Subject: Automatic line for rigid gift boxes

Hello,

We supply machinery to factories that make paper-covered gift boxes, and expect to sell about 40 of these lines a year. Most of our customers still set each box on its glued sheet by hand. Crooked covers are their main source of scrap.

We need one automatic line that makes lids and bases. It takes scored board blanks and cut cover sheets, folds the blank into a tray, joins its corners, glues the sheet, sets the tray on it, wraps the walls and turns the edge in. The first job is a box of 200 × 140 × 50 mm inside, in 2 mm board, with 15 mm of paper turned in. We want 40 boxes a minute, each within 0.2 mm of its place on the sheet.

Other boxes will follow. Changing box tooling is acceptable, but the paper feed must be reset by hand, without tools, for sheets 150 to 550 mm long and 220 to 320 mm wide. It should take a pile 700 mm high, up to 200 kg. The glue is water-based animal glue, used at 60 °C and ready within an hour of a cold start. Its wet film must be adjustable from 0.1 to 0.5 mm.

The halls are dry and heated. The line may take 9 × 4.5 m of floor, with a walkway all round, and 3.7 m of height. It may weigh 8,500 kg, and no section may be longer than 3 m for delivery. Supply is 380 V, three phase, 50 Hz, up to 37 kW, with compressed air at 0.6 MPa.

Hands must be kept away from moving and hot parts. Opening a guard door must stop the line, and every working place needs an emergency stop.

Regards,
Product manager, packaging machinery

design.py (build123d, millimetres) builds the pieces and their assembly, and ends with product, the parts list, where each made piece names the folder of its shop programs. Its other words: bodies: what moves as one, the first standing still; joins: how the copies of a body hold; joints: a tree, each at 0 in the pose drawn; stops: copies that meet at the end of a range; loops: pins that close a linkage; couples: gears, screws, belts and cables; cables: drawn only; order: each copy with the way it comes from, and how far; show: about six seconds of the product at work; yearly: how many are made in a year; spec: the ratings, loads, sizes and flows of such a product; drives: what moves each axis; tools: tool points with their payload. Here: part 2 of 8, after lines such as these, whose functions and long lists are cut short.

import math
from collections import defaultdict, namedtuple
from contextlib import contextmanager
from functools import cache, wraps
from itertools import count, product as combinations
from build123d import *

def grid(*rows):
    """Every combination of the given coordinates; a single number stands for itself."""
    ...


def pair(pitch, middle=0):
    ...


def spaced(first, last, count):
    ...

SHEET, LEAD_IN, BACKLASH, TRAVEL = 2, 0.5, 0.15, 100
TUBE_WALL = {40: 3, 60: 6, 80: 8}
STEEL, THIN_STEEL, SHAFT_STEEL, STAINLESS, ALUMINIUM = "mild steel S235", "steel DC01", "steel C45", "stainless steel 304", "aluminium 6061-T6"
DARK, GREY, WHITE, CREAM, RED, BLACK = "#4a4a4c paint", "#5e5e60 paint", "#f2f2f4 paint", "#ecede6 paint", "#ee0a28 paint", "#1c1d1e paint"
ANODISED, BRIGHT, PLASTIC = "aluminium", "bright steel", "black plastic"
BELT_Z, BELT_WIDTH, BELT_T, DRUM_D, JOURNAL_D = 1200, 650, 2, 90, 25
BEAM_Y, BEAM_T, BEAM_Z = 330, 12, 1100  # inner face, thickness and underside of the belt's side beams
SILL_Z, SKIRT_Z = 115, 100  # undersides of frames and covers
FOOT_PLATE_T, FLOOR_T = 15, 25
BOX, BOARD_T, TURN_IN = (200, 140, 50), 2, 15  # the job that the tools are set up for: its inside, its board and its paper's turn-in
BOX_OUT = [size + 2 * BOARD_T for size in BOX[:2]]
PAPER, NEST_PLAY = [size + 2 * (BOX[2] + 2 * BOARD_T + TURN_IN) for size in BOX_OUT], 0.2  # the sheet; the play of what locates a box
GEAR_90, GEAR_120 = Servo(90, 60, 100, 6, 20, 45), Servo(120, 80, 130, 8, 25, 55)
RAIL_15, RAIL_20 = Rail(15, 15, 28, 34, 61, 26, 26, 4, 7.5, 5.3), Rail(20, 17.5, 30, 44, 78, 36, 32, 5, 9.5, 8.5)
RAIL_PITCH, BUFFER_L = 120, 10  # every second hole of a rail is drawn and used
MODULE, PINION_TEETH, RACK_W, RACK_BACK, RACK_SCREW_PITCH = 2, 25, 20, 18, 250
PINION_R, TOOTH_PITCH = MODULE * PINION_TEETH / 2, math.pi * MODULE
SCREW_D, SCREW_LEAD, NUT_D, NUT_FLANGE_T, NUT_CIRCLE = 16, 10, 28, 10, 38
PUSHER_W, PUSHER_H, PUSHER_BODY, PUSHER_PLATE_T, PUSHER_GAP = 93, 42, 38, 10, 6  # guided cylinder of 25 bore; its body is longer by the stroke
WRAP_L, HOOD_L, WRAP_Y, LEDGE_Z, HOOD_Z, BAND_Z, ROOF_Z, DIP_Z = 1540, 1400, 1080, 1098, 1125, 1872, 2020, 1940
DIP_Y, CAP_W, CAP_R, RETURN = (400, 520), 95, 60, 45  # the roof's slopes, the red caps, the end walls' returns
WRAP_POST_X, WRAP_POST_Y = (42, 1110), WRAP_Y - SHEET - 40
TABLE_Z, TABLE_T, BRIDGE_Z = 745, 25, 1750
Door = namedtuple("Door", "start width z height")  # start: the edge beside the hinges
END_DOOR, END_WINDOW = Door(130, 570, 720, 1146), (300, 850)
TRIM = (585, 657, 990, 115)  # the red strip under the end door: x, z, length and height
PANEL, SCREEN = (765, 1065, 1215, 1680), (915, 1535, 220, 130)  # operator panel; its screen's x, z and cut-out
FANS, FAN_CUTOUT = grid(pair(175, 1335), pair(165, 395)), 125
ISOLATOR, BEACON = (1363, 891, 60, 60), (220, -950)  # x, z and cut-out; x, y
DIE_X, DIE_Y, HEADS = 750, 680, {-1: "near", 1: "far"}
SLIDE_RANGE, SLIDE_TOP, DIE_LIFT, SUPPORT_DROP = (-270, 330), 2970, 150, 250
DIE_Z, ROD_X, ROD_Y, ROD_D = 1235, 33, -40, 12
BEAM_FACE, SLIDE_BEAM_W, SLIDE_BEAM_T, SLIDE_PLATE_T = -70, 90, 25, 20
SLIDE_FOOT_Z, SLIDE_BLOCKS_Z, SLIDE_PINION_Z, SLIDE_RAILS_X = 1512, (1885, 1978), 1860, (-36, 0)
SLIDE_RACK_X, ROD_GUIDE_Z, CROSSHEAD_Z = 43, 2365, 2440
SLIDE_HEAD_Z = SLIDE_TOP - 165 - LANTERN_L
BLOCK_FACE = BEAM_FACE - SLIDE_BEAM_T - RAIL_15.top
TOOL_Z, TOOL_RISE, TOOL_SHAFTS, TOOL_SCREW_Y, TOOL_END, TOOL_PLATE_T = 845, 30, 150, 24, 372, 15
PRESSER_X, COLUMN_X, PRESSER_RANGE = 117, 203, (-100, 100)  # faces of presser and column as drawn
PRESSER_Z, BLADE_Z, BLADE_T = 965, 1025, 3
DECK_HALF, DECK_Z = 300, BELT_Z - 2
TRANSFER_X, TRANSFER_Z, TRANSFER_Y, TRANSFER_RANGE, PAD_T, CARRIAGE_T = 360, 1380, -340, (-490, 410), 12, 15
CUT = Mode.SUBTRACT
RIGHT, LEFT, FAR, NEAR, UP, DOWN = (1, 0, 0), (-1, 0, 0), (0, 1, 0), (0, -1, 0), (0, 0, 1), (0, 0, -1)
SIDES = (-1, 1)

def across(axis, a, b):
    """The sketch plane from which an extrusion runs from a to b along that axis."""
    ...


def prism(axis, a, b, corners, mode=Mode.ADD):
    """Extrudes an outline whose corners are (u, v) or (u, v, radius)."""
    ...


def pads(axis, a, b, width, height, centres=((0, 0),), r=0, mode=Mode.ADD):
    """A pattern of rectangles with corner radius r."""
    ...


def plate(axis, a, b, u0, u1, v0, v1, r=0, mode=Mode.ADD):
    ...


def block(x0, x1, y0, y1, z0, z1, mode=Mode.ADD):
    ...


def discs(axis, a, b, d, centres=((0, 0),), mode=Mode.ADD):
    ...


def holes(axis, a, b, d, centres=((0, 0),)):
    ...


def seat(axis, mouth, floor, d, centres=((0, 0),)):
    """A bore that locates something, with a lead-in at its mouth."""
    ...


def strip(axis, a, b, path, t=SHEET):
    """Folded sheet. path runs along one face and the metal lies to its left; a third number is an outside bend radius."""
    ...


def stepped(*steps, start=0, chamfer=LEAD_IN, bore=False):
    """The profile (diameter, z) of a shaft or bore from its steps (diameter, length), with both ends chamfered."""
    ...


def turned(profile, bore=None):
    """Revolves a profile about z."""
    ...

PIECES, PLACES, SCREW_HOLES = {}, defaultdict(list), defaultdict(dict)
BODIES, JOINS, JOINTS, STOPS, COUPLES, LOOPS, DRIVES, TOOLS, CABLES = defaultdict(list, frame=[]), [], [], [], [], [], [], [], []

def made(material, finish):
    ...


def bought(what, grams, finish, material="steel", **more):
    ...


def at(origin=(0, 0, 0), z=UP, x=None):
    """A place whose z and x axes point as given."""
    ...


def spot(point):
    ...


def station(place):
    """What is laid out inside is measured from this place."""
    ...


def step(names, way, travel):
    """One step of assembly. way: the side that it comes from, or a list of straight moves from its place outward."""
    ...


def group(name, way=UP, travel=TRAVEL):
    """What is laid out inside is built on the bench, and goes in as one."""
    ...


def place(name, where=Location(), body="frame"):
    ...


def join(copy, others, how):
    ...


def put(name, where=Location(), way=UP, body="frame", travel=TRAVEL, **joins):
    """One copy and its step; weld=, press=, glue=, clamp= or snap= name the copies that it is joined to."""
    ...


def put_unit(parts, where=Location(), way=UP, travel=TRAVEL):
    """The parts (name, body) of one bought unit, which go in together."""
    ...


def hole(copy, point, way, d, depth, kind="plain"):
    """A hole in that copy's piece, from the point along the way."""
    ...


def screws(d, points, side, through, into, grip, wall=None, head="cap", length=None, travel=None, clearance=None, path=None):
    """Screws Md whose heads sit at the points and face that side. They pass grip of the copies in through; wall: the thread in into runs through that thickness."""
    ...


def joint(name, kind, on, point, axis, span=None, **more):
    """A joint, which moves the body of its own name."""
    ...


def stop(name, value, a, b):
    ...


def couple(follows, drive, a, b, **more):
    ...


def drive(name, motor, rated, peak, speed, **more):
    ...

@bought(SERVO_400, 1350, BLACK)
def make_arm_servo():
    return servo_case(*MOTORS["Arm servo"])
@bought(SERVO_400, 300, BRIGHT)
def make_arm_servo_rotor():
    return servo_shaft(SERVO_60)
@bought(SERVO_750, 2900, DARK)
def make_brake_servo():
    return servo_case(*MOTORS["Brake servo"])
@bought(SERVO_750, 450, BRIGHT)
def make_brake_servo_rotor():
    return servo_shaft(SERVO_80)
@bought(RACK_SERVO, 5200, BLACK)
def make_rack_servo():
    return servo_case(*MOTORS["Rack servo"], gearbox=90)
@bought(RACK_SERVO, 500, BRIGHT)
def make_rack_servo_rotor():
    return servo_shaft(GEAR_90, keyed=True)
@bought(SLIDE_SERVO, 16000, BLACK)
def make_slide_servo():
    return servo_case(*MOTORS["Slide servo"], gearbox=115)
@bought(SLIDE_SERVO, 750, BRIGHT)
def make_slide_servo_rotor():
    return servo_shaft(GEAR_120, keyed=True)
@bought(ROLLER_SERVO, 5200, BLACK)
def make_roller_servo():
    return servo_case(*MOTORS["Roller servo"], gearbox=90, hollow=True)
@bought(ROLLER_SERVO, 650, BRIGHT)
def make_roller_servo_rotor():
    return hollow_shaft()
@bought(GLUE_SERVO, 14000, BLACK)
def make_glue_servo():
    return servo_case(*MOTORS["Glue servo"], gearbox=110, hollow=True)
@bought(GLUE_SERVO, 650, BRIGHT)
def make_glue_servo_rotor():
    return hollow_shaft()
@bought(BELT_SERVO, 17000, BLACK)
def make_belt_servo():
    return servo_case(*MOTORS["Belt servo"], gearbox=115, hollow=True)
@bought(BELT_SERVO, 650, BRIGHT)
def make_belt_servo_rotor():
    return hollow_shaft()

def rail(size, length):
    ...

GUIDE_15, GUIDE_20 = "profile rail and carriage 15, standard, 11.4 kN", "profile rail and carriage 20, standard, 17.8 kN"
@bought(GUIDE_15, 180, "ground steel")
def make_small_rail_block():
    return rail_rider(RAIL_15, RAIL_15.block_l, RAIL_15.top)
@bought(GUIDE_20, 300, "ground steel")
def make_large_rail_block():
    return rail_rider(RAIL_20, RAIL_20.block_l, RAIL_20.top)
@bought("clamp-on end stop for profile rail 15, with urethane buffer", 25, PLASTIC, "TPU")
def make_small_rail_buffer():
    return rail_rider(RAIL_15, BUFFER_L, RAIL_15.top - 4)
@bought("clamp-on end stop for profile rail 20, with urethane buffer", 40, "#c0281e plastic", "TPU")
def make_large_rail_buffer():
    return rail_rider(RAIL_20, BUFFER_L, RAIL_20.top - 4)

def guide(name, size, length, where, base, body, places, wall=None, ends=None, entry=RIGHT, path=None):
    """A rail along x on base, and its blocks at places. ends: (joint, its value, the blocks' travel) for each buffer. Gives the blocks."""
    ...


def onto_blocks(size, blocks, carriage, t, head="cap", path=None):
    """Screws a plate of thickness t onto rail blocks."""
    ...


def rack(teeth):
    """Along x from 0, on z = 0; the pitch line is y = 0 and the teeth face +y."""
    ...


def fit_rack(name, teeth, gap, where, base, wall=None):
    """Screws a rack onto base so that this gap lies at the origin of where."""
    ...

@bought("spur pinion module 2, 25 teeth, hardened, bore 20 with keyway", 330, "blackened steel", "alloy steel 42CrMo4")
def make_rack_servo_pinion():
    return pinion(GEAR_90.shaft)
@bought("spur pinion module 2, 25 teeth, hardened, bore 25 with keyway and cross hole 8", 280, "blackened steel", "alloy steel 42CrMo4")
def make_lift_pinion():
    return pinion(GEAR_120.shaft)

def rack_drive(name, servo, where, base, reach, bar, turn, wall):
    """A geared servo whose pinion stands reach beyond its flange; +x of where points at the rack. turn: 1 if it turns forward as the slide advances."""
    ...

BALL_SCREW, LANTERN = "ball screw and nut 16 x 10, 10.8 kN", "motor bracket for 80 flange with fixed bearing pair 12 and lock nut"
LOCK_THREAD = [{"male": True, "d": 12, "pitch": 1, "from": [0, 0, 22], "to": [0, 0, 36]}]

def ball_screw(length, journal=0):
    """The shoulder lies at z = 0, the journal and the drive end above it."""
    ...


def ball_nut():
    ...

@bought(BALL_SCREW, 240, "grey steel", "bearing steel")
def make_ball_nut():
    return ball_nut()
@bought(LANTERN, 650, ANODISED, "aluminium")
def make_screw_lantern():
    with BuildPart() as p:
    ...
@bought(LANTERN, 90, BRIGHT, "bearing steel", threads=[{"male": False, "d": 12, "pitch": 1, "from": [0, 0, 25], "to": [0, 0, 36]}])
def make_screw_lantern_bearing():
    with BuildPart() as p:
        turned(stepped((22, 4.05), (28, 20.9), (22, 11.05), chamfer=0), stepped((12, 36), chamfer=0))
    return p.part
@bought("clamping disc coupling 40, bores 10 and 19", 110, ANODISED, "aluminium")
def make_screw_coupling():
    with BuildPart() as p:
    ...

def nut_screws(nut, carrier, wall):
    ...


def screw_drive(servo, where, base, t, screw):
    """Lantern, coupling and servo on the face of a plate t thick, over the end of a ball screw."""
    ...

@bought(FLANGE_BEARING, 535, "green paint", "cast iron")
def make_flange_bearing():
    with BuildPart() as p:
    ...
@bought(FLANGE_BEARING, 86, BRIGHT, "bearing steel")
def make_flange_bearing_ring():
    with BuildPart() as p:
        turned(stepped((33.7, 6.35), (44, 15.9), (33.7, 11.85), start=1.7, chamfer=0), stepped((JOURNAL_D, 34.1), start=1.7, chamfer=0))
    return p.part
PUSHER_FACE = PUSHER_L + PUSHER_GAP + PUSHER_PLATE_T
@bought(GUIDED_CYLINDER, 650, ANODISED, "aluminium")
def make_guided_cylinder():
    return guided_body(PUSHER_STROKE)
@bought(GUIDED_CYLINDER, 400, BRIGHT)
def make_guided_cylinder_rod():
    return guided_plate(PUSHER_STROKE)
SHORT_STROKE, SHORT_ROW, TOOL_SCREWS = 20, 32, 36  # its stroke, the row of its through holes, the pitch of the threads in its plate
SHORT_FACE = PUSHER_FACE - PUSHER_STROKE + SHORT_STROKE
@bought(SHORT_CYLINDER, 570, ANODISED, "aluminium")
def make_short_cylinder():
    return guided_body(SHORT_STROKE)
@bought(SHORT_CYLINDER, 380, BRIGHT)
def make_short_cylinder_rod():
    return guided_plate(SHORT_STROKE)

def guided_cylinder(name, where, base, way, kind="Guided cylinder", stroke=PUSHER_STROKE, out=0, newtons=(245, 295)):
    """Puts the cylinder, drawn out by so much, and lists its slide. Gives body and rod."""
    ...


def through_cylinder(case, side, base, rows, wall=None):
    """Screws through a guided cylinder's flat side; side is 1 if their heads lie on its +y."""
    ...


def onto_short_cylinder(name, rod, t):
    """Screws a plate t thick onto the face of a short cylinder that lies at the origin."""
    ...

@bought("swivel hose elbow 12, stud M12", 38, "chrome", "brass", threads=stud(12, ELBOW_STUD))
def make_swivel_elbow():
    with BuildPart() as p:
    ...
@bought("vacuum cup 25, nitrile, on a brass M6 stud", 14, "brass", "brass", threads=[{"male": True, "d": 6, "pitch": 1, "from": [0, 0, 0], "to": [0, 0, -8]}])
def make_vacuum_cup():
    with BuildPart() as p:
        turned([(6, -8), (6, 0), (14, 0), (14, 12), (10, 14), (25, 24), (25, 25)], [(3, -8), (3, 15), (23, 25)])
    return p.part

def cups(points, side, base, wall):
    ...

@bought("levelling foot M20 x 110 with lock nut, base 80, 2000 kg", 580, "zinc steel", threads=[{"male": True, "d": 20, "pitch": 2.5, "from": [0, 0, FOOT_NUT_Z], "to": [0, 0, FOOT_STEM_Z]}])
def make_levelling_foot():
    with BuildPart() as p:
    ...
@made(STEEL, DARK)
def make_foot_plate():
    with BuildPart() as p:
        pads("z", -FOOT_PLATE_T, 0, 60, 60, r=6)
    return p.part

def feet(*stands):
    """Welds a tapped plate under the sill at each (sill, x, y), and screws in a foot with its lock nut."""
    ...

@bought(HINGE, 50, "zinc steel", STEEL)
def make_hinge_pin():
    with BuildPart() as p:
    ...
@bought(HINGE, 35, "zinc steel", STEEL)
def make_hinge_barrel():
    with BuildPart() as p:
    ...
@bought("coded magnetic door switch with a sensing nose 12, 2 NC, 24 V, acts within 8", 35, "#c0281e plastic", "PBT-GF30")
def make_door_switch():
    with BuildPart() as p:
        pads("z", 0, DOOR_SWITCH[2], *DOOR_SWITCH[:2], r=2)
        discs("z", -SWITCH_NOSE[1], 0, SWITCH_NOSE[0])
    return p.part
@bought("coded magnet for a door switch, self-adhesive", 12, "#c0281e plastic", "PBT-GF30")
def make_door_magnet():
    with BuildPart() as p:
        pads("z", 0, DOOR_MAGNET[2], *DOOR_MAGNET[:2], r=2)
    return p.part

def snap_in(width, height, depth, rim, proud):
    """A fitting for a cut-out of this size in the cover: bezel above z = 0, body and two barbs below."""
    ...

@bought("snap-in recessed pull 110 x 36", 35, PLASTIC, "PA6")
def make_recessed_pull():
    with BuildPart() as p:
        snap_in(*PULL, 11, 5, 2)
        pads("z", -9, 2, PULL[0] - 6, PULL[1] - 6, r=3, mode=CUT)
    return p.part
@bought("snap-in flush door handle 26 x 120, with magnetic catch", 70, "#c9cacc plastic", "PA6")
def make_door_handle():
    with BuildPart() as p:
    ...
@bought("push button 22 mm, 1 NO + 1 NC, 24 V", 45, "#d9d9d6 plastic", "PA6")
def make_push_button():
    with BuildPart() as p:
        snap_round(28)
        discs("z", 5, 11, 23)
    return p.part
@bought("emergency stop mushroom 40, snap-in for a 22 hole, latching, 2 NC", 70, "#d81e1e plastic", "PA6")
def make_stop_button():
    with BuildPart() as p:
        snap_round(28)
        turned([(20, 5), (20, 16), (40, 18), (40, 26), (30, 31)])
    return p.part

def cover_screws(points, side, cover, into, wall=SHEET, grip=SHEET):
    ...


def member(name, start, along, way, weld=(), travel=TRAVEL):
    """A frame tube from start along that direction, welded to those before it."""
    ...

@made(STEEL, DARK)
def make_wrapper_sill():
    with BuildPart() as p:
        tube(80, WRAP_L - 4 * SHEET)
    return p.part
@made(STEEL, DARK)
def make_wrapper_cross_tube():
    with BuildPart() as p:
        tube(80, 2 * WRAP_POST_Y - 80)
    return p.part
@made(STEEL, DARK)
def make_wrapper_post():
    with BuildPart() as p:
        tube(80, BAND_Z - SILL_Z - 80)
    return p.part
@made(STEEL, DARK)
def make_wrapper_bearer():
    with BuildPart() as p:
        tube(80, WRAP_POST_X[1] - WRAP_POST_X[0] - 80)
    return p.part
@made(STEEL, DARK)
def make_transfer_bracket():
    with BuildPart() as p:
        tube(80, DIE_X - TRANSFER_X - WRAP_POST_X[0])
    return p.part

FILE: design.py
@made(STEEL, GREY)
def make_wrapper_table():
    (x0, x1), y, notch = WRAP_POST_X, WRAP_POST_Y + 36, WRAP_POST_Y - 45
    half = [(x1 + 40, notch, 10), (x1 - 45, notch, 5), (x1 - 45, y, 10), (x0 + 45, y, 10), (x0 + 45, notch, 5), (x0 - 36, notch, 10)]
    with BuildPart() as p:
        prism("z", TABLE_Z - TABLE_T, TABLE_Z, half + [(u, -v, r) for u, v, r in half[::-1]])
        holes("z", TABLE_Z - TABLE_T, TABLE_Z, 32, grid(DIE_X, pair(2 * DIE_Y)))
        pads("z", TABLE_Z - TABLE_T, TABLE_Z, 80, 160, grid((150, 1000), pair(1080)), 20, CUT)  # cable ways
    return p.part


@made(STEEL, DARK)
def make_wrapper_floor():
    with BuildPart() as p:
        plate("z", SILL_Z + 80, SILL_Z + 80 + FLOOR_T, WRAP_POST_X[0] - 20, WRAP_POST_X[1] + 20, 50 - WRAP_POST_Y, WRAP_POST_Y - 50, 10)
    return p.part


def wrapper_frame():
    (x0, x1), y, z = WRAP_POST_X, WRAP_POST_Y, SILL_Z + 40
    front_x, table_z = WRAP_L - x0, TABLE_Z - TABLE_T - 40
    near = member("Wrapper sill", (2 * SHEET, -y, z), RIGHT, UP)
    cross = [member("Wrapper cross tube", (x, 40 - y, z), FAR, UP, [near]) for x in (x0, x1, front_x)]
    sills = [near, member("Wrapper sill", (2 * SHEET, y, z), RIGHT, UP, cross)]
    posts = {(x, s): member("Wrapper post", (x, s * y, z + 40), UP, UP, [sill]) for x in (x0, x1) for s, sill in zip(SIDES, sills)}
    ties = [member("Wrapper cross tube", (x, 40 - y, table_z), FAR, (RIGHT if x == x1 else LEFT), [posts[x, s] for s in SIDES]) for x in (x0, x1)]
    bearers = [member("Wrapper bearer", (x0 + 40, v, table_z), RIGHT, UP, [posts[x, s] for x in (x0, x1)] if abs(v) == y else ties) for s in SIDES for v in (s * y, s * 250)]
    put("Wrapper floor", way=RIGHT, travel=1200, weld=cross[:2])
    feet(*((sill, x, s * y) for s, sill in zip(SIDES, sills) for x in (70, 1130, front_x - 20)), *((cross[k], x, v) for k, x in ((0, x0), (2, front_x)) for v in pair(440)))
    reach = TOOL_END + TOOL_PLATE_T / 2
    for v in pair(150):  # ways to the side tools' screws
        for s in SIDES:
            hole(ties[1], (DIE_X + reach, s * DIE_Y + v, table_z + 40), DOWN, 15, 80)
            hole(bearers[s + 1], (DIE_X + v, s * (DIE_Y + reach), table_z + 40), DOWN, 15, 80)
    return sills, posts, bearers


def wrapper_top(posts, bearers, table):
    """Screws the table down and closes the frame over it. Gives each head's bridge and transfer pad."""
    (x0, x1), y = WRAP_POST_X, WRAP_POST_Y
    for bearer in bearers:
        screws(8, grid(pair(760, (x0 + x1) / 2), bearer.place.position.Y, TABLE_Z), UP, table, bearer, TABLE_T, TUBE_WALL[80])
    brackets = [member("Transfer bracket", (x0 + 40, s * y, TRANSFER_Z), RIGHT, UP, [posts[x0, s]]) for s in SIDES]
    beams = {-1: member("Wrapper cross tube", (DIE_X - TRANSFER_X, 40 - y, TRANSFER_Z), FAR, UP, brackets),
             1: member("Wrapper cross tube", (x1, 40 - y, TRANSFER_Z), FAR, RIGHT, [posts[x1, s] for s in SIDES])}
    tops = [member("Wrapper cross tube", (x, 40 - y, BRIDGE_Z), FAR, UP, [posts[x, s] for s in SIDES], 200) for x in (x0, x1)]
    bridges = {s: member("Wrapper bearer", (x0 + 40, s * (DIE_Y + BLOCK_FACE - SLIDE_PLATE_T - 40), BRIDGE_Z), RIGHT, UP, tops) for s in SIDES}
    pads_ = {s: put("Transfer pad", Pos(DIE_X, s * DIE_Y, 0) * Rot(0, 0, 90 - 90 * s) * Pos(TRANSFER_X, TRANSFER_START, TRANSFER_Z + 40), travel=30, weld=beams[s]) for s in SIDES}
    return bridges, pads_


# ---------------------------------------------------------------- Wrapper: side tools
# Two opposite columns run on a pair of shafts, moved by one screw with a left and a right hand thread.
# On its way down the box meets the long walls' rollers, the ear tuckers, the short walls' rollers, the long blades and the short blades.
# Die, ejector, support plate, deck, pads, blades, ear folders and cup bar change with the job.

TOOL_SHAFT_D, BUSH_D, BUSH_L, BUSH_HOLES, COLLAR_L = 20, 32, 80, 42, 8
BUSH_OUT = TOOL_PLATE_T + 44  # from the column's face to the bush's outer end
WALL_ROLLER_D, FORK_BACK, PAD_RUBBER_T, PRESSER_T, PRESSER_H, SCREW_BEARING_D = 30, 16, 5, 20, 110, 26
PRESSER_ARM_L = COLUMN_X - PRESSER_X - PAD_RUBBER_T - PRESSER_T
WALL_ROLLER_L, FORK_T = BOX_OUT[0] + 6, 35
Tool = namedtuple("Tool", "kind rise pad blade roller_z")  # pad and blade are lengths along the wall
SHORT_TOOL = Tool("", 0, BOX_OUT[1] - 2, BOX[1] - 4, 1085)
LONG_TOOL = Tool("long ", TOOL_RISE, BOX_OUT[0] - 2, BOX[0] - 4, 1140)
EAR_FOLDER, EAR_BAR_T, EAR_PLAY = (16, 40, 24), 10, 0.3  # width, height and reach; the play is room for the paper
EAR_PITCH = BOX_OUT[0] + 2 * EAR_PLAY + EAR_FOLDER[0]


@made(STEEL, "blackened steel")
def make_tool_end_plate():
    """Stood on its other edge, it holds the long walls' tools above the short walls'."""
    height = TOOL_Z - TABLE_Z
    with BuildPart() as p:
        plate("x", *pair(TOOL_PLATE_T), -100, 100, -height, height + TOOL_RISE, 8)
        seat("x", *pair(TOOL_PLATE_T), SCREW_BEARING_D, [(TOOL_SCREW_Y, 0)])  # bearing 6000, H7: this end of the screw floats
    return p.part


@made(STEEL, "zinc steel")
def make_tool_column():
    top, saddle = LONG_TOOL.roller_z + 12 - TOOL_Z, BLADE_Z - TOOL_Z
    half = [(100, -35, 8), (100, 45, 8), (76, 80, 20), (76, top, 8), (50, top, 8), (50, saddle, 2)]
    with BuildPart() as p:
        prism("x", -TOOL_PLATE_T / 2, TOOL_PLATE_T / 2, half + [(-u, v, r) for u, v, r in half[::-1]])
        holes("x", -TOOL_PLATE_T / 2, TOOL_PLATE_T / 2, BUSH_D, grid(pair(TOOL_SHAFTS), 0))
        holes("x", -TOOL_PLATE_T / 2, TOOL_PLATE_T / 2, NUT_D + 1, [(TOOL_SCREW_Y, 0)])
    return p.part


@bought("hardened and ground shaft 20 h6 x 744, ends tapped M8", 1800, "ground steel", "hardened shaft steel")
def make_tool_shaft():
    with BuildPart() as p:
        turned(stepped((TOOL_SHAFT_D - 0.02, 2 * TOOL_END), start=-TOOL_END))
    return p.part


@bought("oil-free bronze guide bush 20 x 32 x 80 with graphite plugs, oval middle flange, 25 MPa", 370, "brass", "phosphor bronze")
def make_tool_bush():
    bore = TOOL_SHAFT_D + 0.04
    with BuildPart() as p:
        turned(stepped((BUSH_D - 0.02, BUSH_L), start=44 - BUSH_L), stepped((bore, BUSH_L), start=44 - BUSH_L, bore=True))
        pads("z", 0, 8, 34, 54, r=12)
        holes("z", 0, 8, bore)
    return p.part


def shaft_collar(d):
    """Its two screwed halves and its buffer are drawn as one flexible ring, which springs on from +y"""
    with BuildPart() as p:
        discs("z", -COLLAR_L / 2, COLLAR_L / 2, d + 12)
        holes("z", -COLLAR_L / 2, COLLAR_L / 2, d - 0.02)
        block(-0.45 * d, 0.45 * d, -d, 0, -COLLAR_L / 2, COLLAR_L / 2, CUT)
    return p.part


@bought("side-mount clamp collar 20 with urethane buffer", 12, "#c0281e plastic", "TPU", flexible=True)
def make_tool_collar():
    return shaft_collar(TOOL_SHAFT_D)


TWIN_SCREW = "twin ball screw 16 x 10, half left and half right hand, with a nut of each hand, 10.8 kN"


@bought(TWIN_SCREW, 1250, BRIGHT, "bearing steel", threads=LOCK_THREAD)
def make_twin_ball_screw():
    return ball_screw(2 * TOOL_END + TOOL_PLATE_T, 11)


@bought(TWIN_SCREW, 240, "grey steel", "bearing steel")
def make_right_hand_nut():
    return ball_nut()


@bought(TWIN_SCREW, 240, "grey steel", "bearing steel")
def make_left_hand_nut():
    return ball_nut()


PIECES["Screw bearing"], PIECES["Screw bearing ring"] = {"bought": "BEARING 6000"}, {"bought": "BEARING 6000"}


@cache
def make_screw_bearing():
    with BuildPart() as p:
        turned(stepped((SCREW_BEARING_D, 8), chamfer=0.3), stepped((15.2, 8), chamfer=0))
    return p.part


@cache
def make_screw_bearing_ring():
    with BuildPart() as p:
        turned(stepped((15.1, 8), chamfer=0), stepped((10, 8), chamfer=0))
    return p.part


@made(ALUMINIUM, ANODISED)
def make_presser_arm():
    with BuildPart() as p:
        pads("x", 0, PRESSER_ARM_L, 60, 40)
    return p.part


def presser_plate(tool, t):
    with BuildPart() as p:
        pads("x", 0, t, tool.pad, PRESSER_H, r=4)
    return p.part


@made(ALUMINIUM, ANODISED)
def make_presser():
    return presser_plate(SHORT_TOOL, PRESSER_T)


@made(ALUMINIUM, ANODISED)
def make_long_presser():
    return presser_plate(LONG_TOOL, PRESSER_T)


@made("rubber NBR", "#b5472f rubber")
def make_presser_pad():
    return presser_plate(SHORT_TOOL, PAD_RUBBER_T)


@made("rubber NBR", "#b5472f rubber")
def make_long_presser_pad():
    return presser_plate(LONG_TOOL, PAD_RUBBER_T)


def tucking_blade(tool):
    half = [(0, tool.blade / 2 - 8, 3), (10, tool.blade / 2, 3), (38, tool.blade / 2, 3)]
    with BuildPart() as p:
        prism("z", -BLADE_T, 0, [(u, -v, r) for u, v, r in half] + half[::-1])
    return p.part


@made(STAINLESS, "stainless steel")
def make_tucking_blade():
    return tucking_blade(SHORT_TOOL)


@made(STAINLESS, "stainless steel")
def make_long_tucking_blade():
    return tucking_blade(LONG_TOOL)


@made(ALUMINIUM, ANODISED)
def make_roller_fork():
    inner, back = WALL_ROLLER_L / 2 + 2, COLUMN_X - PRESSER_X
    half = [(back, inner + 12, 3), (4, inner + 12, 3), (4, inner), (back - FORK_BACK, inner, 7)]
    with BuildPart() as p:
        prism("z", *pair(FORK_T), half + [(c[0], -c[1], *c[2:]) for c in half[::-1]])
    return p.part


WALL_ROLLER = f"rubber-covered idler roller {WALL_ROLLER_D} x {WALL_ROLLER_L} on ball bearings, axle tapped M6"


@bought(WALL_ROLLER, 200, BRIGHT)
def make_wall_roller_axle():
    with BuildPart() as p:
        turned(stepped((12, 22), (18, WALL_ROLLER_L - 40), (12, 22), start=-WALL_ROLLER_L / 2 - 2))
    return p.part


@bought(WALL_ROLLER, 215, "black rubber")
def make_wall_roller():
    start = -WALL_ROLLER_L / 2
    with BuildPart() as p:
        turned(stepped((WALL_ROLLER_D, WALL_ROLLER_L), start=start), stepped((12.1, 19.95), (18.1, WALL_ROLLER_L - 39.9), (12.1, 19.95), start=start, chamfer=0))
    return p.part


@made(ALUMINIUM, ANODISED)
def make_ear_folder():
    width, height, reach = EAR_FOLDER
    inner, outer = pair(width, EAR_PITCH / 2)
    half = [(outer, 0, 3), (outer, EAR_BAR_T + reach, 7), (inner, EAR_BAR_T + reach, 7), (inner, EAR_BAR_T, 7)]
    with BuildPart() as p:
        prism("y", *pair(height), half + [(-u, v, r) for u, v, r in half[::-1]])
    return p.part


def ear_tucker(name, fork):
    """Under a long wall's roller. Its two round noses sweep the paper's ears round the corners, onto the short walls."""
    rear, z = COLUMN_X - FORK_BACK / 2 + SHORT_ROW, LONG_TOOL.roller_z - (FORK_T + PUSHER_H) / 2
    with station(at((rear, 0, z), LEFT)), group("ear tucker", FAR, 20):
        case, rod = guided_cylinder(name, Location(), fork, UP, "Short cylinder", SHORT_STROKE)
        onto_short_cylinder("Ear folder", rod, EAR_BAR_T)
    through_cylinder(case, 1, fork, SHORT_ROW)
    return case


def tool_piece(tool, name):
    return (tool.kind + name).capitalize()


def side_tool(name, column, tool):
    """What one column carries; +x points away from the die. Gives its cylinders."""
    back = COLUMN_X + TOOL_PLATE_T
    arm = put("Presser arm", Pos(COLUMN_X - PRESSER_ARM_L, 0, PRESSER_Z), UP, name, 50)
    presser = put(tool_piece(tool, "presser"), Pos(PRESSER_X + PAD_RUBBER_T, 0, PRESSER_Z), LEFT, name, 20)
    screws(8, grid(back, pair(36), PRESSER_Z), RIGHT, [column, arm], presser, TOOL_PLATE_T + PRESSER_ARM_L, PRESSER_T)
    put(tool_piece(tool, "presser pad"), Pos(PRESSER_X, 0, PRESSER_Z), LEFT, name, 20, glue=presser)
    rear = back + 1
    with group("blade", UP, 140):
        case, rod = guided_cylinder(name + " blade", at((rear, 0, BLADE_Z + PUSHER_H / 2), LEFT), column, UP)
        blade = put(tool_piece(tool, "tucking blade"), Pos(PRESSER_X + 1, 0, BLADE_Z), DOWN, rod.body, 10)
        screws(4, grid(rear - PUSHER_FACE + PUSHER_PLATE_T / 2, pair(40), BLADE_Z - BLADE_T), DOWN, blade, rod, BLADE_T, head="sunk")
    through_cylinder(case, -1, column, 1 + TOOL_PLATE_T / 2)
    with group("wall roller", UP, 90):
        fork = put("Roller fork", Pos(PRESSER_X, 0, tool.roller_z), body=name)
        centre = (PRESSER_X + WALL_ROLLER_D / 2, 0, tool.roller_z)
        axle, _ = put_unit([("Wall roller axle", name), ("Wall roller", name + " roller")], at(centre, FAR), UP, 35)
        for s in SIDES:
            screws(6, [(centre[0], s * (WALL_ROLLER_L / 2 + 14), tool.roller_z)], (0, s, 0), fork, axle, 12)
        joint(name + " roller", "hinge", name, centre, FAR)
        ears = [ear_tucker(name + " ears", fork)] if tool is LONG_TOOL else []
    screws(6, grid(back, pair(126), tool.roller_z), RIGHT, column, fork, TOOL_PLATE_T, FORK_BACK)
    return [case] + ears


def tool_pair(name, table, tool):
    """Two opposite side tools along x, the motor toward +x."""
    names, turning, rise = {1: name, -1: name + " twin"}, name + " screw", tool.rise
    with station(Pos(0, 0, rise)), group("side tools", UP, 480):
        seat_at = at((TOOL_END + TOOL_PLATE_T, TOOL_SCREW_Y, TOOL_Z), RIGHT)
        column_at = {s: Pos(s * (COLUMN_X + TOOL_PLATE_T / 2), 0, TOOL_Z) for s in SIDES}
        columns = {1: put("Tool column", column_at[1], body=names[1])}
        screw = place("Twin ball screw", seat_at, turning)
        nuts = {s: place(nut, at((s * COLUMN_X, TOOL_SCREW_Y, TOOL_Z), (-s, 0, 0), UP), names[s]) for s, nut in zip(SIDES, ("Left hand nut", "Right hand nut"))}
        step([screw.name, nuts[1].name], LEFT, TOOL_END)
        step([nuts[-1].name], LEFT, TOOL_END)
        columns[-1] = put("Tool column", column_at[-1], LEFT, names[-1], TOOL_END)
        bushes, cylinders = {}, []
        for s, column in sorted(columns.items()):
            nut_screws(nuts[s], column, TOOL_PLATE_T)
            with station(Rot(0, 0, 90 - 90 * s)):
                for y in pair(TOOL_SHAFTS):
                    bushes[s, s * y] = put("Tool bush", at((COLUMN_X + TOOL_PLATE_T, y, TOOL_Z), RIGHT), RIGHT, names[s], 45)
                    screws(5, grid(COLUMN_X + TOOL_PLATE_T + 8, y, pair(BUSH_HOLES, TOOL_Z)), RIGHT, bushes[s, s * y], column, 8, TOOL_PLATE_T)
                cylinders += side_tool(names[s], column, tool)
                joint(names[s], "slide", "frame", (COLUMN_X, 0, TOOL_Z), LEFT, PRESSER_RANGE)
        shafts = [put("Tool shaft", at((0, y, TOOL_Z), RIGHT), LEFT, travel=2 * TOOL_END) for y in pair(TOOL_SHAFTS)]
        for s in SIDES:
            for value, x in zip(PRESSER_RANGE, (COLUMN_X + BUSH_OUT + COLLAR_L / 2, COLUMN_X + BUSH_OUT - BUSH_L - COLLAR_L / 2)):
                collar = put("Tool collar", at((s * (x - value), TOOL_SHAFTS / 2, TOOL_Z), RIGHT), UP, travel=30, clamp=shafts[1])
                stop(names[s], value, bushes[s, TOOL_SHAFTS / 2], collar)
        ends = [put("Tool end plate", Location((s * (TOOL_END + TOOL_PLATE_T / 2), 0, TOOL_Z), (0, 180 if rise else 0, 0)), (s, 0, 0), travel=70) for s in SIDES]
        for s, end in zip(SIDES, ends):
            for shaft, y in zip(shafts, pair(TOOL_SHAFTS)):
                screws(8, [(s * (TOOL_END + TOOL_PLATE_T), y, TOOL_Z)], (s, 0, 0), end, shaft, TOOL_PLATE_T)
        _, inner = put_unit([("Screw bearing", "frame"), ("Screw bearing ring", turning)], at((-TOOL_END, TOOL_SCREW_Y, TOOL_Z), LEFT), LEFT, 20)
        join(inner, screw, "press")
        servo = screw_drive("Brake servo", seat_at, ends[1], TOOL_PLATE_T, screw)
    for s, end in zip(SIDES, ends):
        screws(8, grid(s * (TOOL_END + TOOL_PLATE_T / 2), pair(150), TABLE_Z - TABLE_T), DOWN, table, end, TABLE_T)
    couple(turning, name, screw, nuts[1], ratio=360 / SCREW_LEAD, unit=True)
    couple(names[-1], turning, nuts[-1], screw, ratio=SCREW_LEAD / 360, unit=True, left=True)
    drive(name, servo, 1300, 3900, 400)
    return servo[0], cylinders


# ---------------------------------------------------------------- Wrapper: lower support and deck

SUPPORT_CYLINDER, SUPPORT_BODY_L, SUPPORT_T = "air cylinder 32 x 250, non-rotating, long rod 16, with reed switches, 480 N at 0.6 MPa", SUPPORT_DROP + 70, 10
SUPPORT_ROD_L = DECK_Z - SUPPORT_T - TABLE_Z + TABLE_T


@bought(SUPPORT_CYLINDER, 1050, ANODISED, "aluminium")
def make_support_cylinder():
    with BuildPart() as p:
        pads("z", -SUPPORT_BODY_L, 0, 56, 56, r=6)
        holes("z", -30, 0, 16.1)
        pads("z", -50 - SUPPORT_DROP, -30, 34.1, 24.1, r=12, mode=CUT)
    return p.part


@bought(SUPPORT_CYLINDER, 850, "chrome")
def make_support_cylinder_rod():
    with BuildPart() as p:
        pads("z", -50, -30, 34, 24, r=11.95)
        discs("z", -30, SUPPORT_ROD_L, 16)
    return p.part


@made(STAINLESS, "stainless steel")
def make_support_plate():
    with BuildPart() as p:
        pads("z", -SUPPORT_T, 0, BOX[0] - 40, BOX[1] - 40, r=12)
    return p.part


@made(STAINLESS, "stainless steel")
def make_wrapper_deck():
    with BuildPart() as p:
        plate("z", DECK_Z - SHEET, DECK_Z, -DECK_HALF, DECK_HALF, BEAM_Y + BEAM_T + 4 - DIE_Y, DECK_HALF, 10)
        pads("z", DECK_Z - SHEET, DECK_Z, PAPER[0] + 20, PAPER[1] + 20, r=20, mode=CUT)  # the sheet passes flat
    return p.part


@made(STEEL, GREY)
def make_deck_post():
    with BuildPart() as p:
        discs("z", 0, DECK_Z - SHEET - TABLE_Z, 25)
    return p.part


def lower_support(name, table):
    case, rod = put_unit([("Support cylinder", "frame"), ("Support cylinder rod", name)], Pos(0, 0, TABLE_Z - TABLE_T), DOWN, SUPPORT_ROD_L + 5)
    screws(6, grid(pair(40), pair(40), TABLE_Z), UP, table, case, TABLE_T)
    joint(name, "slide", "frame", (0, 0, TABLE_Z), UP, (-SUPPORT_DROP, 0))
    for end in (-SUPPORT_DROP, 0):
        stop(name, end, case, rod)
    drive(name, (case, rod), 400, 480, 500)
    return case, rod


def deck(table, rod):
    support = put("Support plate", Pos(0, 0, DECK_Z), body=rod.body, travel=20)
    screws(6, [(0, 0, DECK_Z)], UP, support, rod, SUPPORT_T, head="sunk")
    corners = grid(pair(2 * DECK_HALF - 60), pair(2 * DECK_HALF - 60))
    posts = [put("Deck post", Pos(x, y, TABLE_Z), travel=20, weld=table) for x, y in corners]
    sheet = put("Wrapper deck", travel=20)
    for post, (x, y) in zip(posts, corners):
        screws(5, [(x, y, DECK_Z)], UP, sheet, post, SHEET, head="button")


# ---------------------------------------------------------------- Wrapper: die slide
# The beam's rails run in fixed blocks. The ejector holds the box by vacuum while a screw at the top lifts the die on two rods.

SLIDE_RAIL_L, SLIDE_RACK_TEETH, GUIDE_T, HEAD_T = 790, 102, 20, 15
ROD_BUSH_D, ROD_BUSH_L, EJECTOR_T, DIE_WALL = 21, 30, 12, 10
BRIDGE_SCREWS_X, DIE_PLAY, DIE_LEAD_IN = (-64, 120), 0.4, 4  # the play is room for the turned-in paper
RODS = grid(pair(2 * ROD_X), ROD_Y)
BEAM_BACK = BEAM_FACE - SLIDE_BEAM_T


def slide_plate(z0, z1, pinion_z):
    plate("y", BLOCK_FACE - SLIDE_PLATE_T, BLOCK_FACE, -80, 140, z0, z1, 10)
    seat("y", BLOCK_FACE - SLIDE_PLATE_T, BLOCK_FACE, GEAR_120.pilot, [(SLIDE_RACK_X + PINION_R, pinion_z)])


@made(STEEL, BLACK)
def make_slide_plate():
    with BuildPart() as p:
        slide_plate(BRIDGE_Z - 40, SLIDE_BLOCKS_Z[1] + 28, SLIDE_PINION_Z)
    return p.part


@made(ALUMINIUM, "#3a3b3d paint")
def make_slide_beam():
    with BuildPart() as p:
        pads("z", SLIDE_FOOT_Z, SLIDE_HEAD_Z - HEAD_T, SLIDE_BEAM_W, SLIDE_BEAM_T, [(0, BEAM_FACE - SLIDE_BEAM_T / 2)])
    return p.part


@bought(GUIDE_15, 1150, "ground steel")
def make_slide_rail():
    return rail(RAIL_15, SLIDE_RAIL_L)


@bought("rack module 2, 20 x 20 x 641, hardened", 1750, "blackened steel", "steel C45")
def make_slide_rack():
    return rack(SLIDE_RACK_TEETH)


@made(ALUMINIUM, ANODISED)
def make_slide_foot():
    with BuildPart() as p:
        prism("z", -GUIDE_T, 0, [(-50, BEAM_BACK, 4), (50, BEAM_BACK, 4), (50, -22, 10), (16, 18, 10), (-16, 18, 10), (-50, -22, 10)])
        seat("z", 0, -GUIDE_T, ROD_BUSH_D, RODS)
    return p.part


@made(ALUMINIUM, ANODISED)
def make_rod_guide():
    with BuildPart() as p:
        plate("z", 0, GUIDE_T, -50, 50, BEAM_FACE, ROD_Y + 17, 4)
        seat("z", GUIDE_T, 0, ROD_BUSH_D, RODS)
    return p.part


@made(ALUMINIUM, ANODISED)
def make_die_crosshead():
    with BuildPart() as p:
        pads("z", 0, GUIDE_T, 84, 44, [(0, ROD_Y)], 6)
        seat("z", GUIDE_T, 0, NUT_D, [(0, ROD_Y)])
    return p.part


@made(ALUMINIUM, ANODISED)
def make_slide_head():
    with BuildPart() as p:
        plate("z", -HEAD_T, 0, -SLIDE_BEAM_W / 2, SLIDE_BEAM_W / 2, BEAM_BACK, ROD_Y + 31, 4)
        holes("z", -HEAD_T, 0, 22, [(0, ROD_Y)])
    return p.part


@made(THIN_STEEL, "#d5d6d8 paint")
def make_screw_guard():
    half = SLIDE_BEAM_W / 2 + SHEET
    with BuildPart() as p:
        strip("z", CROSSHEAD_Z - 10, SLIDE_HEAD_Z, [(half, BEAM_BACK), (half, ROD_Y + 35), (-half, ROD_Y + 35), (-half, BEAM_BACK)])
    return p.part


@bought("hardened and ground shaft 12 h6 x 1155, ends tapped M6", 1010, "ground steel", "hardened shaft steel")
def make_die_rod():
    with BuildPart() as p:
        turned(stepped((ROD_D - 0.02, CROSSHEAD_Z - DIE_Z - BOX[2])))
    return p.part


@bought("linear ball bush 12 x 21 x 30, 410 N", 42, BRIGHT, "bearing steel")
def make_rod_bush():
    with BuildPart() as p:
        turned(stepped((ROD_BUSH_D - 0.02, ROD_BUSH_L)), stepped((ROD_D + 0.02, ROD_BUSH_L), bore=True))
    return p.part


@bought("side-mount clamp collar 12 with urethane buffer", 6, PLASTIC, "TPU", flexible=True)
def make_rod_collar():
    return shaft_collar(ROD_D)


@bought(BALL_SCREW, 520, BRIGHT, "bearing steel", threads=LOCK_THREAD)
def make_die_ball_screw():
    return ball_screw(SLIDE_HEAD_Z - CROSSHEAD_Z + 40)

@made(ALUMINIUM, ANODISED)
def make_wrapping_die():
    with BuildPart() as p:
        pads("z", 0, BOX[2], BOX[0] - DIE_PLAY, BOX[1] - DIE_PLAY, r=DIE_LEAD_IN + 1)
        chamfer(p.edges().group_by(Axis.Z)[0], DIE_LEAD_IN)  # it finds the box's rim
        pads("z", 0, BOX[2] - 12, BOX[0] - 2 * DIE_WALL, BOX[1] - 2 * DIE_WALL, r=12, mode=CUT)
        holes("z", 0, BOX[2], 22)
        holes("z", 0, BOX[2], 14, [(0, 36)])  # vacuum tube
    return p.part


@made(ALUMINIUM, ANODISED)
def make_ejector():
    with BuildPart() as p:
        pads("z", 0, EJECTOR_T, BOX[0] - 2 * DIE_WALL - 1, BOX[1] - 2 * DIE_WALL - 1, r=12)
        pads("z", 0, 2, 120, 24, [(0, 36)], 10, CUT)  # vacuum pocket
        holes("z", 0, EJECTOR_T, 6, [(0, 36)])
    return p.part


@made(STEEL, "zinc steel")
def make_ejector_post():
    with BuildPart() as p:
        discs("z", 0, SLIDE_FOOT_Z - GUIDE_T - DIE_Z - EJECTOR_T, 20)
    return p.part


def beam_guides(name, beam, rail_name, length, rack_name, teeth, foot_z, blocks_z, pinion_z, span, **more):
    """Rails, blocks and rack on the back of a slide's beam."""
    ends = [(name, value, -value) for value in span]
    blocks = [b for x in SLIDE_RAILS_X for b in guide(rail_name, RAIL_15, length, at((x, BEAM_BACK, foot_z), NEAR, UP), beam, "frame", [z - foot_z for z in blocks_z], ends=ends if x == SLIDE_RAILS_X[0] else None)]
    gap = int((foot_z + teeth * TOOTH_PITCH - pinion_z) / TOOTH_PITCH) + 1
    bar = fit_rack(rack_name, teeth, gap, at((SLIDE_RACK_X, BEAM_BACK, pinion_z), NEAR, DOWN), beam)
    joint(name, "slide", "frame", (0, BEAM_BACK, pinion_z), UP, span, **more)
    return blocks, bar


def beam_drive(name, plate_, pinion_z, bar):
    where = at((SLIDE_RACK_X + PINION_R, BLOCK_FACE - SLIDE_PLATE_T, pinion_z), FAR, LEFT)
    servo = rack_drive(name, "Slide servo", where, plate_, SLIDE_PLATE_T + RAIL_15.top - RACK_W - 0.5, bar, 1, SLIDE_PLATE_T)
    drive(name, servo, 1350, 4000, 1000, brake=True)
    return servo[0]


def die_slide(name, bridge):
    lift, turning = name.replace("slide", "die"), name.replace("slide", "die screw")
    with group("die slide", [(0, 10, 0), (0, 0, 750)]):
        beam = put("Slide beam", body=name)
        blocks, bar = beam_guides(name, beam, "Slide rail", SLIDE_RAIL_L, "Slide rack", SLIDE_RACK_TEETH, SLIDE_FOOT_Z, SLIDE_BLOCKS_Z, SLIDE_PINION_Z, SLIDE_RANGE,
                                  after={name.replace("slide", "support"): -SUPPORT_DROP})
        plate_ = put("Slide plate", way=NEAR, travel=20)
        onto_blocks(RAIL_15, blocks, plate_, SLIDE_PLATE_T, "sunk")
        foot = put("Slide foot", Pos(0, 0, SLIDE_FOOT_Z), DOWN, name, 20)
        screws(8, grid((-32, 0, 32), BEAM_BACK + SLIDE_BEAM_T / 2, SLIDE_FOOT_Z - GUIDE_T), DOWN, foot, beam, GUIDE_T)
        upper = put("Rod guide", Pos(0, 0, ROD_GUIDE_Z), FAR, name, 20)
        screws(6, grid(pair(24), BEAM_BACK, ROD_GUIDE_Z + GUIDE_T / 2), NEAR, beam, upper, SLIDE_BEAM_T)
        bushes = [put("Rod bush", Pos(x, y, z), UP, name, 25, glue=holder) for z, holder in ((SLIDE_FOOT_Z - GUIDE_T, foot), (ROD_GUIDE_Z, upper)) for x, y in RODS]  # set in retaining compound
        rods = [put("Die rod", Pos(x, y, DIE_Z + BOX[2]), UP, lift, 1160) for x, y in RODS]
        for value, z in ((0, ROD_GUIDE_Z + ROD_BUSH_L + COLLAR_L / 2), (DIE_LIFT, ROD_GUIDE_Z - DIE_LIFT - COLLAR_L / 2)):
            stop(lift, value, bushes[-1], put("Rod collar", Pos(ROD_X, ROD_Y, z), FAR, lift, 20, clamp=rods[1]))
        crosshead = put("Die crosshead", Pos(0, 0, CROSSHEAD_Z), UP, lift, 20)
        die = put("Wrapping die", Pos(0, 0, DIE_Z), DOWN, lift, 20)
        for rod, (x, y) in zip(rods, RODS):
            screws(6, [(x, y, CROSSHEAD_Z + GUIDE_T)], UP, crosshead, rod, GUIDE_T)
            screws(6, [(x, y, DIE_Z + BOX[2] - 12)], DOWN, die, rod, 12, travel=60)
        post = put("Ejector post", Pos(0, 0, DIE_Z + EJECTOR_T), DOWN, name, 260)
        screws(8, [(0, 0, SLIDE_FOOT_Z)], UP, foot, post, GUIDE_T)
        ejector = put("Ejector", Pos(0, 0, DIE_Z), DOWN, name, 20)
        screws(6, [(0, 0, DIE_Z)], DOWN, ejector, post, EJECTOR_T, head="sunk")
        screw, nut = put_unit([("Die ball screw", turning, Pos(0, 0, SLIDE_HEAD_Z)), ("Ball nut", lift, Location((0, 0, CROSSHEAD_Z + GUIDE_T), (0, 0, 90)))], Pos(0, ROD_Y, 0), travel=70)
        nut_screws(nut, crosshead, GUIDE_T)
        head = put("Slide head", Pos(0, 0, SLIDE_HEAD_Z), UP, name, 70)
        screws(6, grid(pair(60), BEAM_BACK + SLIDE_BEAM_T / 2, SLIDE_HEAD_Z), UP, head, beam, HEAD_T)
        servo = screw_drive("Brake servo", Pos(0, ROD_Y, SLIDE_HEAD_Z), head, HEAD_T, screw)
        guard = put("Screw guard", way=FAR, body=name)
        for s in SIDES:
            cover_screws(grid(s * (SLIDE_BEAM_W / 2 + SHEET), BEAM_BACK + SLIDE_BEAM_T / 2, pair(200, 2560)), (s, 0, 0), guard, beam, None)
    screws(8, grid(BRIDGE_SCREWS_X, BLOCK_FACE, pair(36, BRIDGE_Z)), FAR, plate_, bridge, SLIDE_PLATE_T, TUBE_WALL[80])
    joint(lift, "slide", name, (0, ROD_Y, CROSSHEAD_Z), UP, (0, DIE_LIFT))
    couple(turning, lift, screw, nut, ratio=-360 / SCREW_LEAD, unit=True)
    drive(lift, servo, 1300, 3900, 500, brake=True)
    TOOLS.append({"on": ejector.name, "at": spot((0, 36, DIE_Z + 2)), "payload_kg": 0.45})
    return beam_drive(name, plate_, SLIDE_PINION_Z, bar), servo[0]


# ---------------------------------------------------------------- Wrapper: drag chains
# Each is drawn in one piece, on a carrier that rides with its slide; the cable below it takes up the stroke

LINK_PITCH, LINK_H, LINK_W, LINK_T, BRACKET_T, CARRIER_T, CARRIER_SCREWS_Z = 40, 28, 38, 3, 8, 5, spaced(2490, 2610, 3)
Loop = namedtuple("Loop", "x z up bend turn down")  # the first pin, from the die's axis; links going up, links in the bend and each one's turn, links going down
CHAIN_LOOPS = {-1: Loop(110, 2460, 4, 8, 23.5, 18), 1: Loop(-24, 2450, 5, 6, 30, 5)}


def chain_links(loop):
    """The middle (x, z) and the slope of each link."""
    pin, links = Vector(loop.x, loop.z), []
    for slope in [90] * loop.up + [90 - (k + 0.5) * loop.turn for k in range(loop.bend)] + [90 - loop.bend * loop.turn] * loop.down:
        run = Vector(LINK_PITCH, 0).rotate(Axis.Z, slope)
        links.append(Location(pin + run / 2, slope))
        pin += run
    return links


def drag_chain(loop):
    """Its side lies on y = 0; wide and narrow links take turns."""
    links = chain_links(loop)
    with BuildPart() as p:
        for inset, row in ((0, links[::2]), (LINK_T, links[1::2])):
            for y in (-inset - LINK_T, inset - LINK_W):
                with BuildSketch(across("y", y, y + LINK_T)):
                    with Locations(*row):
                        SlotCenterToCenter(LINK_PITCH, LINK_H)
                extrude(amount=LINK_T)
            with BuildSketch(across("y", inset - LINK_W, -inset)):
                with Locations(*row):
                    with Locations(*grid(0, pair(LINK_H - 6))):
                        Rectangle(16, 4)
            extrude(amount=LINK_W - 2 * inset)
        with BuildSketch(across("y", -BRACKET_T, 0)):
            with Locations(links[0], links[-1]):
                Rectangle(LINK_PITCH - 6, LINK_H - 4)
        extrude(amount=BRACKET_T)
    return p.part


@bought("drag chain 18 x 26, pitch 40, 30 links, with tapped end brackets", 680, PLASTIC, "PA6-GF30")
def make_near_drag_chain():
    return drag_chain(CHAIN_LOOPS[-1])


@bought("drag chain 18 x 26, pitch 40, 16 links, with tapped end brackets", 380, PLASTIC, "PA6-GF30")
def make_far_drag_chain():
    return drag_chain(CHAIN_LOOPS[1])


@made(ALUMINIUM, ANODISED)
def make_near_chain_carrier():
    loop, top = CHAIN_LOOPS[-1], CARRIER_SCREWS_Z[-1] + 20
    end, lean = chain_links(loop)[-1].position, math.tan(math.radians(loop.bend * loop.turn - 180))
    foot, edge = end.Y - 25, lambda z: end.X + 14 + (z - end.Y) * lean
    with BuildPart() as p:
        prism("y", 0, CARRIER_T, [(-30, loop.z - 10, 8), (loop.x - 45, loop.z - 10, 20), (loop.x - 45, foot, 8), (edge(foot), foot, 8), (edge(top), top, 30), (-30, top, 8)])
        pads("y", 0, CARRIER_T, 70, 30, grid(loop.x + 50, spaced(2080, 2560, 5)), 6, CUT)  # for cable ties
    return p.part


@made(ALUMINIUM, ANODISED)
def make_far_chain_carrier():
    loop = CHAIN_LOOPS[1]
    with BuildPart() as p:
        plate("y", 0, CARRIER_T, loop.x - 14, chain_links(loop)[-1].position.X + 14, loop.z - 5, loop.z + (loop.up + 1) * LINK_PITCH, 12)
    return p.part


def fit_drag_chain(side):
    """On the back of a slide's beam. Gives the cable's way through the chain."""
    end, links, back = HEADS[side].capitalize(), chain_links(CHAIN_LOOPS[side]), side * (DIE_Y + BEAM_BACK)
    beam_ = next(c for c in PLACES["Slide beam"] if c.body.startswith(HEADS[side]))
    with station(Pos(DIE_X, back - CARRIER_T * (side > 0), 0)):
        with group("drag chain", [(0, -side * 10, 0), (0, 0, 300)]):
            carrier = put(f"{end} chain carrier", body=beam_.body)
            chain_ = put(f"{end} drag chain", way=NEAR, body=beam_.body, travel=20)
            points = [(link * Pos(u, 0, 0)).position for link in (links[0], links[-1]) for u in pair(18)]
            screws(4, [(c.X, CARRIER_T, c.Y) for c in points], FAR, carrier, chain_, CARRIER_T, BRACKET_T, "sunk", 10)
        screws(6, grid(0, CARRIER_T * (side < 0), CARRIER_SCREWS_Z), (0, -side, 0), carrier, beam_, CARRIER_T)
        return [tuple(spot((link.position.X, -LINK_W / 2, link.position.Y))) for link in links]


# ---------------------------------------------------------------- Wrapper: box transfer
# A carriage along y. Its rail lies at x = -20 of the pad, its rack's pitch line at x = 30.
# Two flared cheeks centre the box, and the cups draw it against their shoulders; at full stroke it stands on the die's axis.

CARRIAGE_BLOCKS, CARRIAGE_RAIL_X, CARRIAGE_RACK_X, HANGER_X = 100, -20, 30, -130
CARRIAGE_ROOM = CARRIAGE_BLOCKS + RAIL_20.block_l + 2 * BUFFER_L + 12
TRANSFER_L = TRANSFER_RANGE[1] - TRANSFER_RANGE[0] + CARRIAGE_ROOM
TRANSFER_START = TRANSFER_Y + TRANSFER_RANGE[0] - CARRIAGE_ROOM / 2
TRANSFER_TEETH, GRIP_Z, CUP_BAR_T, CUP_PITCH = 150, BELT_Z + 27, 10, 106
CHEEK_X, CHEEK_SHOULDER = BOX_OUT[1] / 2 + NEST_PLAY, TRANSFER_X + HANGER_X - SHORT_FACE - SHORT_STROKE - CUP_BAR_T - BOX_OUT[0] / 2
HANGER_L = TRANSFER_Z + 40 + PAD_T + RAIL_20.top - GRIP_Z + PUSHER_H / 2


@made(STEEL, DARK)
def make_transfer_pad():
    with BuildPart() as p:
        plate("z", 0, PAD_T, -34, 34, 0, TRANSFER_L, 4)
    return p.part


@bought(GUIDE_20, 2450, "ground steel")
def make_transfer_rail():
    return rail(RAIL_20, TRANSFER_L)


@bought("rack module 2, 20 x 20 x 942, hardened", 2600, "blackened steel", "steel C45")
def make_transfer_rack():
    return rack(TRANSFER_TEETH)


@made(ALUMINIUM, ANODISED)
def make_carriage_plate():
    half = [(105, 50, 8), (10, 80, 8), (-45, 80, 8), (HANGER_X, 48, 4)]
    with BuildPart() as p:
        prism("z", 0, CARRIAGE_T, half + [(u, -v, r) for u, v, r in half[::-1]])
        seat("z", CARRIAGE_T, 0, GEAR_90.pilot, [(CARRIAGE_RACK_X + PINION_R, 0)])
    return p.part


@made(ALUMINIUM, ANODISED)
def make_gripper_hanger():
    with BuildPart() as p:
        plate("x", 0, CARRIAGE_T, -46, 46, -HANGER_L, 0, 3)
        plate("x", 0, CARRIAGE_T, -24, 24, 70 - HANGER_L, -40, 12, CUT)
    return p.part


@made(ALUMINIUM, ANODISED)
def make_cup_bar():
    x, shoulder = CHEEK_X, CUP_BAR_T + CHEEK_SHOULDER
    tip = shoulder + SHORT_STROKE - 2
    half = [(x + 20, 0, 6), (x + 20, shoulder, 6), (x + 14, tip, 2), (x + 7, tip, 2), (x, shoulder + 6, 6), (x, shoulder), (x - 5, shoulder), (x - 5, CUP_BAR_T, 3)]
    with BuildPart() as p:
        prism("y", *pair(CARRIAGE_T), half + [(-c[0], *c[1:]) for c in half[::-1]])
    return p.part


def carriage(name, pad, rail_name, rack_name, teeth, span):
    """Rail, rack and driven carriage on a pad that begins at the origin. Gives the carriage's plate, its servo and its y."""
    y, length = CARRIAGE_ROOM / 2 - span[0], span[1] - span[0] + CARRIAGE_ROOM
    blocks = guide(rail_name, RAIL_20, length, at((CARRIAGE_RAIL_X, 0, PAD_T), UP, FAR), pad, name, pair(CARRIAGE_BLOCKS, y), PAD_T, [(name, v, v) for v in span], LEFT)
    bar = fit_rack(rack_name, teeth, int((span[1] + 20) / TOOTH_PITCH), at((CARRIAGE_RACK_X, y, PAD_T), UP, NEAR), pad, PAD_T)
    top = PAD_T + RAIL_20.top
    joint(name, "slide", "frame", (0, y, top), FAR, span)
    with group("carriage", [(0, 0, 2), (280, 0, 0)]):
        plate_ = put("Carriage plate", Pos(0, y, top), body=name)
        servo = rack_drive(name, "Rack servo", at((CARRIAGE_RACK_X + PINION_R, y, top + CARRIAGE_T), DOWN, LEFT), plate_, CARRIAGE_T + RAIL_20.top - RACK_W - 0.5, bar, -1, CARRIAGE_T)
    onto_blocks(RAIL_20, blocks, plate_, CARRIAGE_T)
    drive(name, servo, 430, 1300, 1500)
    return plate_, servo[0], y


def transfer(name, pad):
    with station(Pos(TRANSFER_X, TRANSFER_START, TRANSFER_Z + 40)):
        plate_, servo, y = carriage(name, pad, "Transfer rail", "Transfer rack", TRANSFER_TEETH, TRANSFER_RANGE)
        with station(Pos(HANGER_X, y, PAD_T + RAIL_20.top)):
            with group("gripper", LEFT, 30):
                hanger = put("Gripper hanger", body=name)
                with station(at((0, 0, PUSHER_H / 2 - HANGER_L), LEFT)):
                    case, rod = guided_cylinder(name + " grip", Location(), hanger, UP, "Short cylinder", SHORT_STROKE)
                    screws(5, grid(pair(76), pair(26), -CARRIAGE_T), DOWN, hanger, case, CARRIAGE_T)
                    bar, face = onto_short_cylinder("Cup bar", rod, CUP_BAR_T), SHORT_FACE + CUP_BAR_T
                    cups(grid(pair(CUP_PITCH), 0, face), UP, bar, CUP_BAR_T)
                    TOOLS.append({"on": bar.name, "at": spot((0, 0, face)), "payload_kg": 0.45})
            screws(6, grid(CARRIAGE_T / 2, pair(60), CARRIAGE_T), UP, plate_, hanger, CARRIAGE_T)
    return servo, case


def lower_head(side, table):
    """What the table carries of one head. Gives its cylinders and servos."""
    end = HEADS[side]
    with station(Pos(DIE_X, side * DIE_Y, 0)):
        support, rod = lower_support(f"{end} support", table)
        with station(Rot(0, 0, 180)):
            short = tool_pair(f"{end} end presser", table, SHORT_TOOL)
        with station(Rot(0, 0, -90 * side)):
            long = tool_pair(f"{end} side presser", table, LONG_TOOL)
        with station(Rot(0, 0, 90 - 90 * side)):
            deck(table, rod)
    return support, short, long


def upper_head(side, bridge, pad):
    with station(Location((DIE_X, side * DIE_Y, 0), (0, 0, 90 - 90 * side))):
        return transfer(f"{HEADS[side]} transfer", pad), die_slide(f"{HEADS[side]} slide", bridge)


# ---------------------------------------------------------------- Wrapper: covers

def opening(axis, a, b, leaf, way):
    """The hole that a door covers; way is 1 if the door runs toward higher numbers from its hinges."""
    plate(axis, a, b, leaf.start + way * 20, leaf.start + way * (leaf.width - 20), leaf.z + 20, leaf.z + leaf.height - 20, 10, CUT)


def end_wall(side):
    y, back = side * WRAP_Y, side * (WRAP_Y - RETURN)
    for z0, z1, end in ((SKIRT_Z, LEDGE_Z - 2 * SHEET, [(WRAP_L, y), (WRAP_L, back)]), (LEDGE_Z - 2 * SHEET, HOOD_Z, [(HOOD_L - 2 * SHEET - 2, y)]), (HOOD_Z, BAND_Z, [(HOOD_L, y), (HOOD_L, back)])):
        strip("z", z0, z1, [(0, back), (0, y), *end][::-side])
    opening("y", y, y - side * SHEET, END_DOOR, 1)


@made(THIN_STEEL, DARK)
def make_near_end_wall():
    with BuildPart() as p:
        end_wall(-1)
        plate("y", -WRAP_Y, SHEET - WRAP_Y, PANEL[0] + 20, PANEL[1] - 20, PANEL[2] + 20, PANEL[3] - 20, 8, CUT)
        pads("y", -WRAP_Y, SHEET - WRAP_Y, FAN_CUTOUT, FAN_CUTOUT, FANS, 2, CUT)
        pads("y", -WRAP_Y, SHEET - WRAP_Y, *ISOLATOR[2:], [ISOLATOR[:2]], 2, CUT)
    return p.part


@made(THIN_STEEL, DARK)
def make_far_end_wall():
    with BuildPart() as p:
        end_wall(1)
        pads("y", WRAP_Y - SHEET, WRAP_Y, 100, 8, grid(pair(175, 1335), spaced(800, 1000, 9)), 3, CUT)  # air outlet
    return p.part


@made(THIN_STEEL, RED)
def make_end_trim():
    with BuildPart() as p:
        pads("y", -SHEET / 2, SHEET / 2, *TRIM[2:], r=4)
    return p.part


@made(THIN_STEEL, RED)
def make_operator_panel():
    with BuildPart() as p:
        plate("y", -WRAP_Y - SHEET, -WRAP_Y, *PANEL, 10)
        pads("y", -WRAP_Y - SHEET, -WRAP_Y, *SCREEN[2:], [SCREEN[:2]], 2, CUT)
    return p.part


@bought("touch screen 10 inch, 24 V 12 W, Ethernet", 1100, "#b9bec2 plastic", "ABS")
def make_touch_screen():
    with BuildPart() as p:
        snap_in(*SCREEN[2:], 30, 22, 7)
        pads("z", 6, 7, *SCREEN[2:], mode=CUT)
    return p.part


@bought("filter fan 120 x 38 with snap-in grille, 24 V 8 W", 420, PLASTIC, "ABS V0")
def make_filter_fan():
    with BuildPart() as p:
        snap_in(FAN_CUTOUT, FAN_CUTOUT, 38, 15, 8)
        holes("z", -38, 4, 112)
        pads("z", 4, 8, 112, 7, grid(0, spaced(-48, 48, 9)), mode=CUT)
        discs("z", -34, 5, 44)
    return p.part


@bought("main switch 100 A, 3 poles, lockable, panel mount", 380, "#b9bec2 plastic", "PA6 V0")
def make_main_switch():
    with BuildPart() as p:
        snap_in(*ISOLATOR[2:], 70, 10, 8)
        discs("z", 8, 18, 56)
        pads("z", 18, 36, 14, 58, r=5)
    return p.part


def roof_line(y, drop=0):
    half = [(DIP_Y[0], DIP_Z - drop), (DIP_Y[1], ROOF_Z - drop), (y, ROOF_Z - drop)]
    return half[::-1] + [(-u, v) for u, v in half]


def hood_wall(x, y):
    prism("x", x, x + SHEET, [(y, HOOD_Z), (y, BAND_Z), (WRAP_Y - CAP_R, BAND_Z), *roof_line(WRAP_Y - CAP_R), (CAP_R - WRAP_Y, BAND_Z), (-y, BAND_Z), (-y, HOOD_Z)])


HOOD_FACE = HOOD_L - SHEET
HATCH = Door(1855, 490, -400, 800)  # hung from its top edge
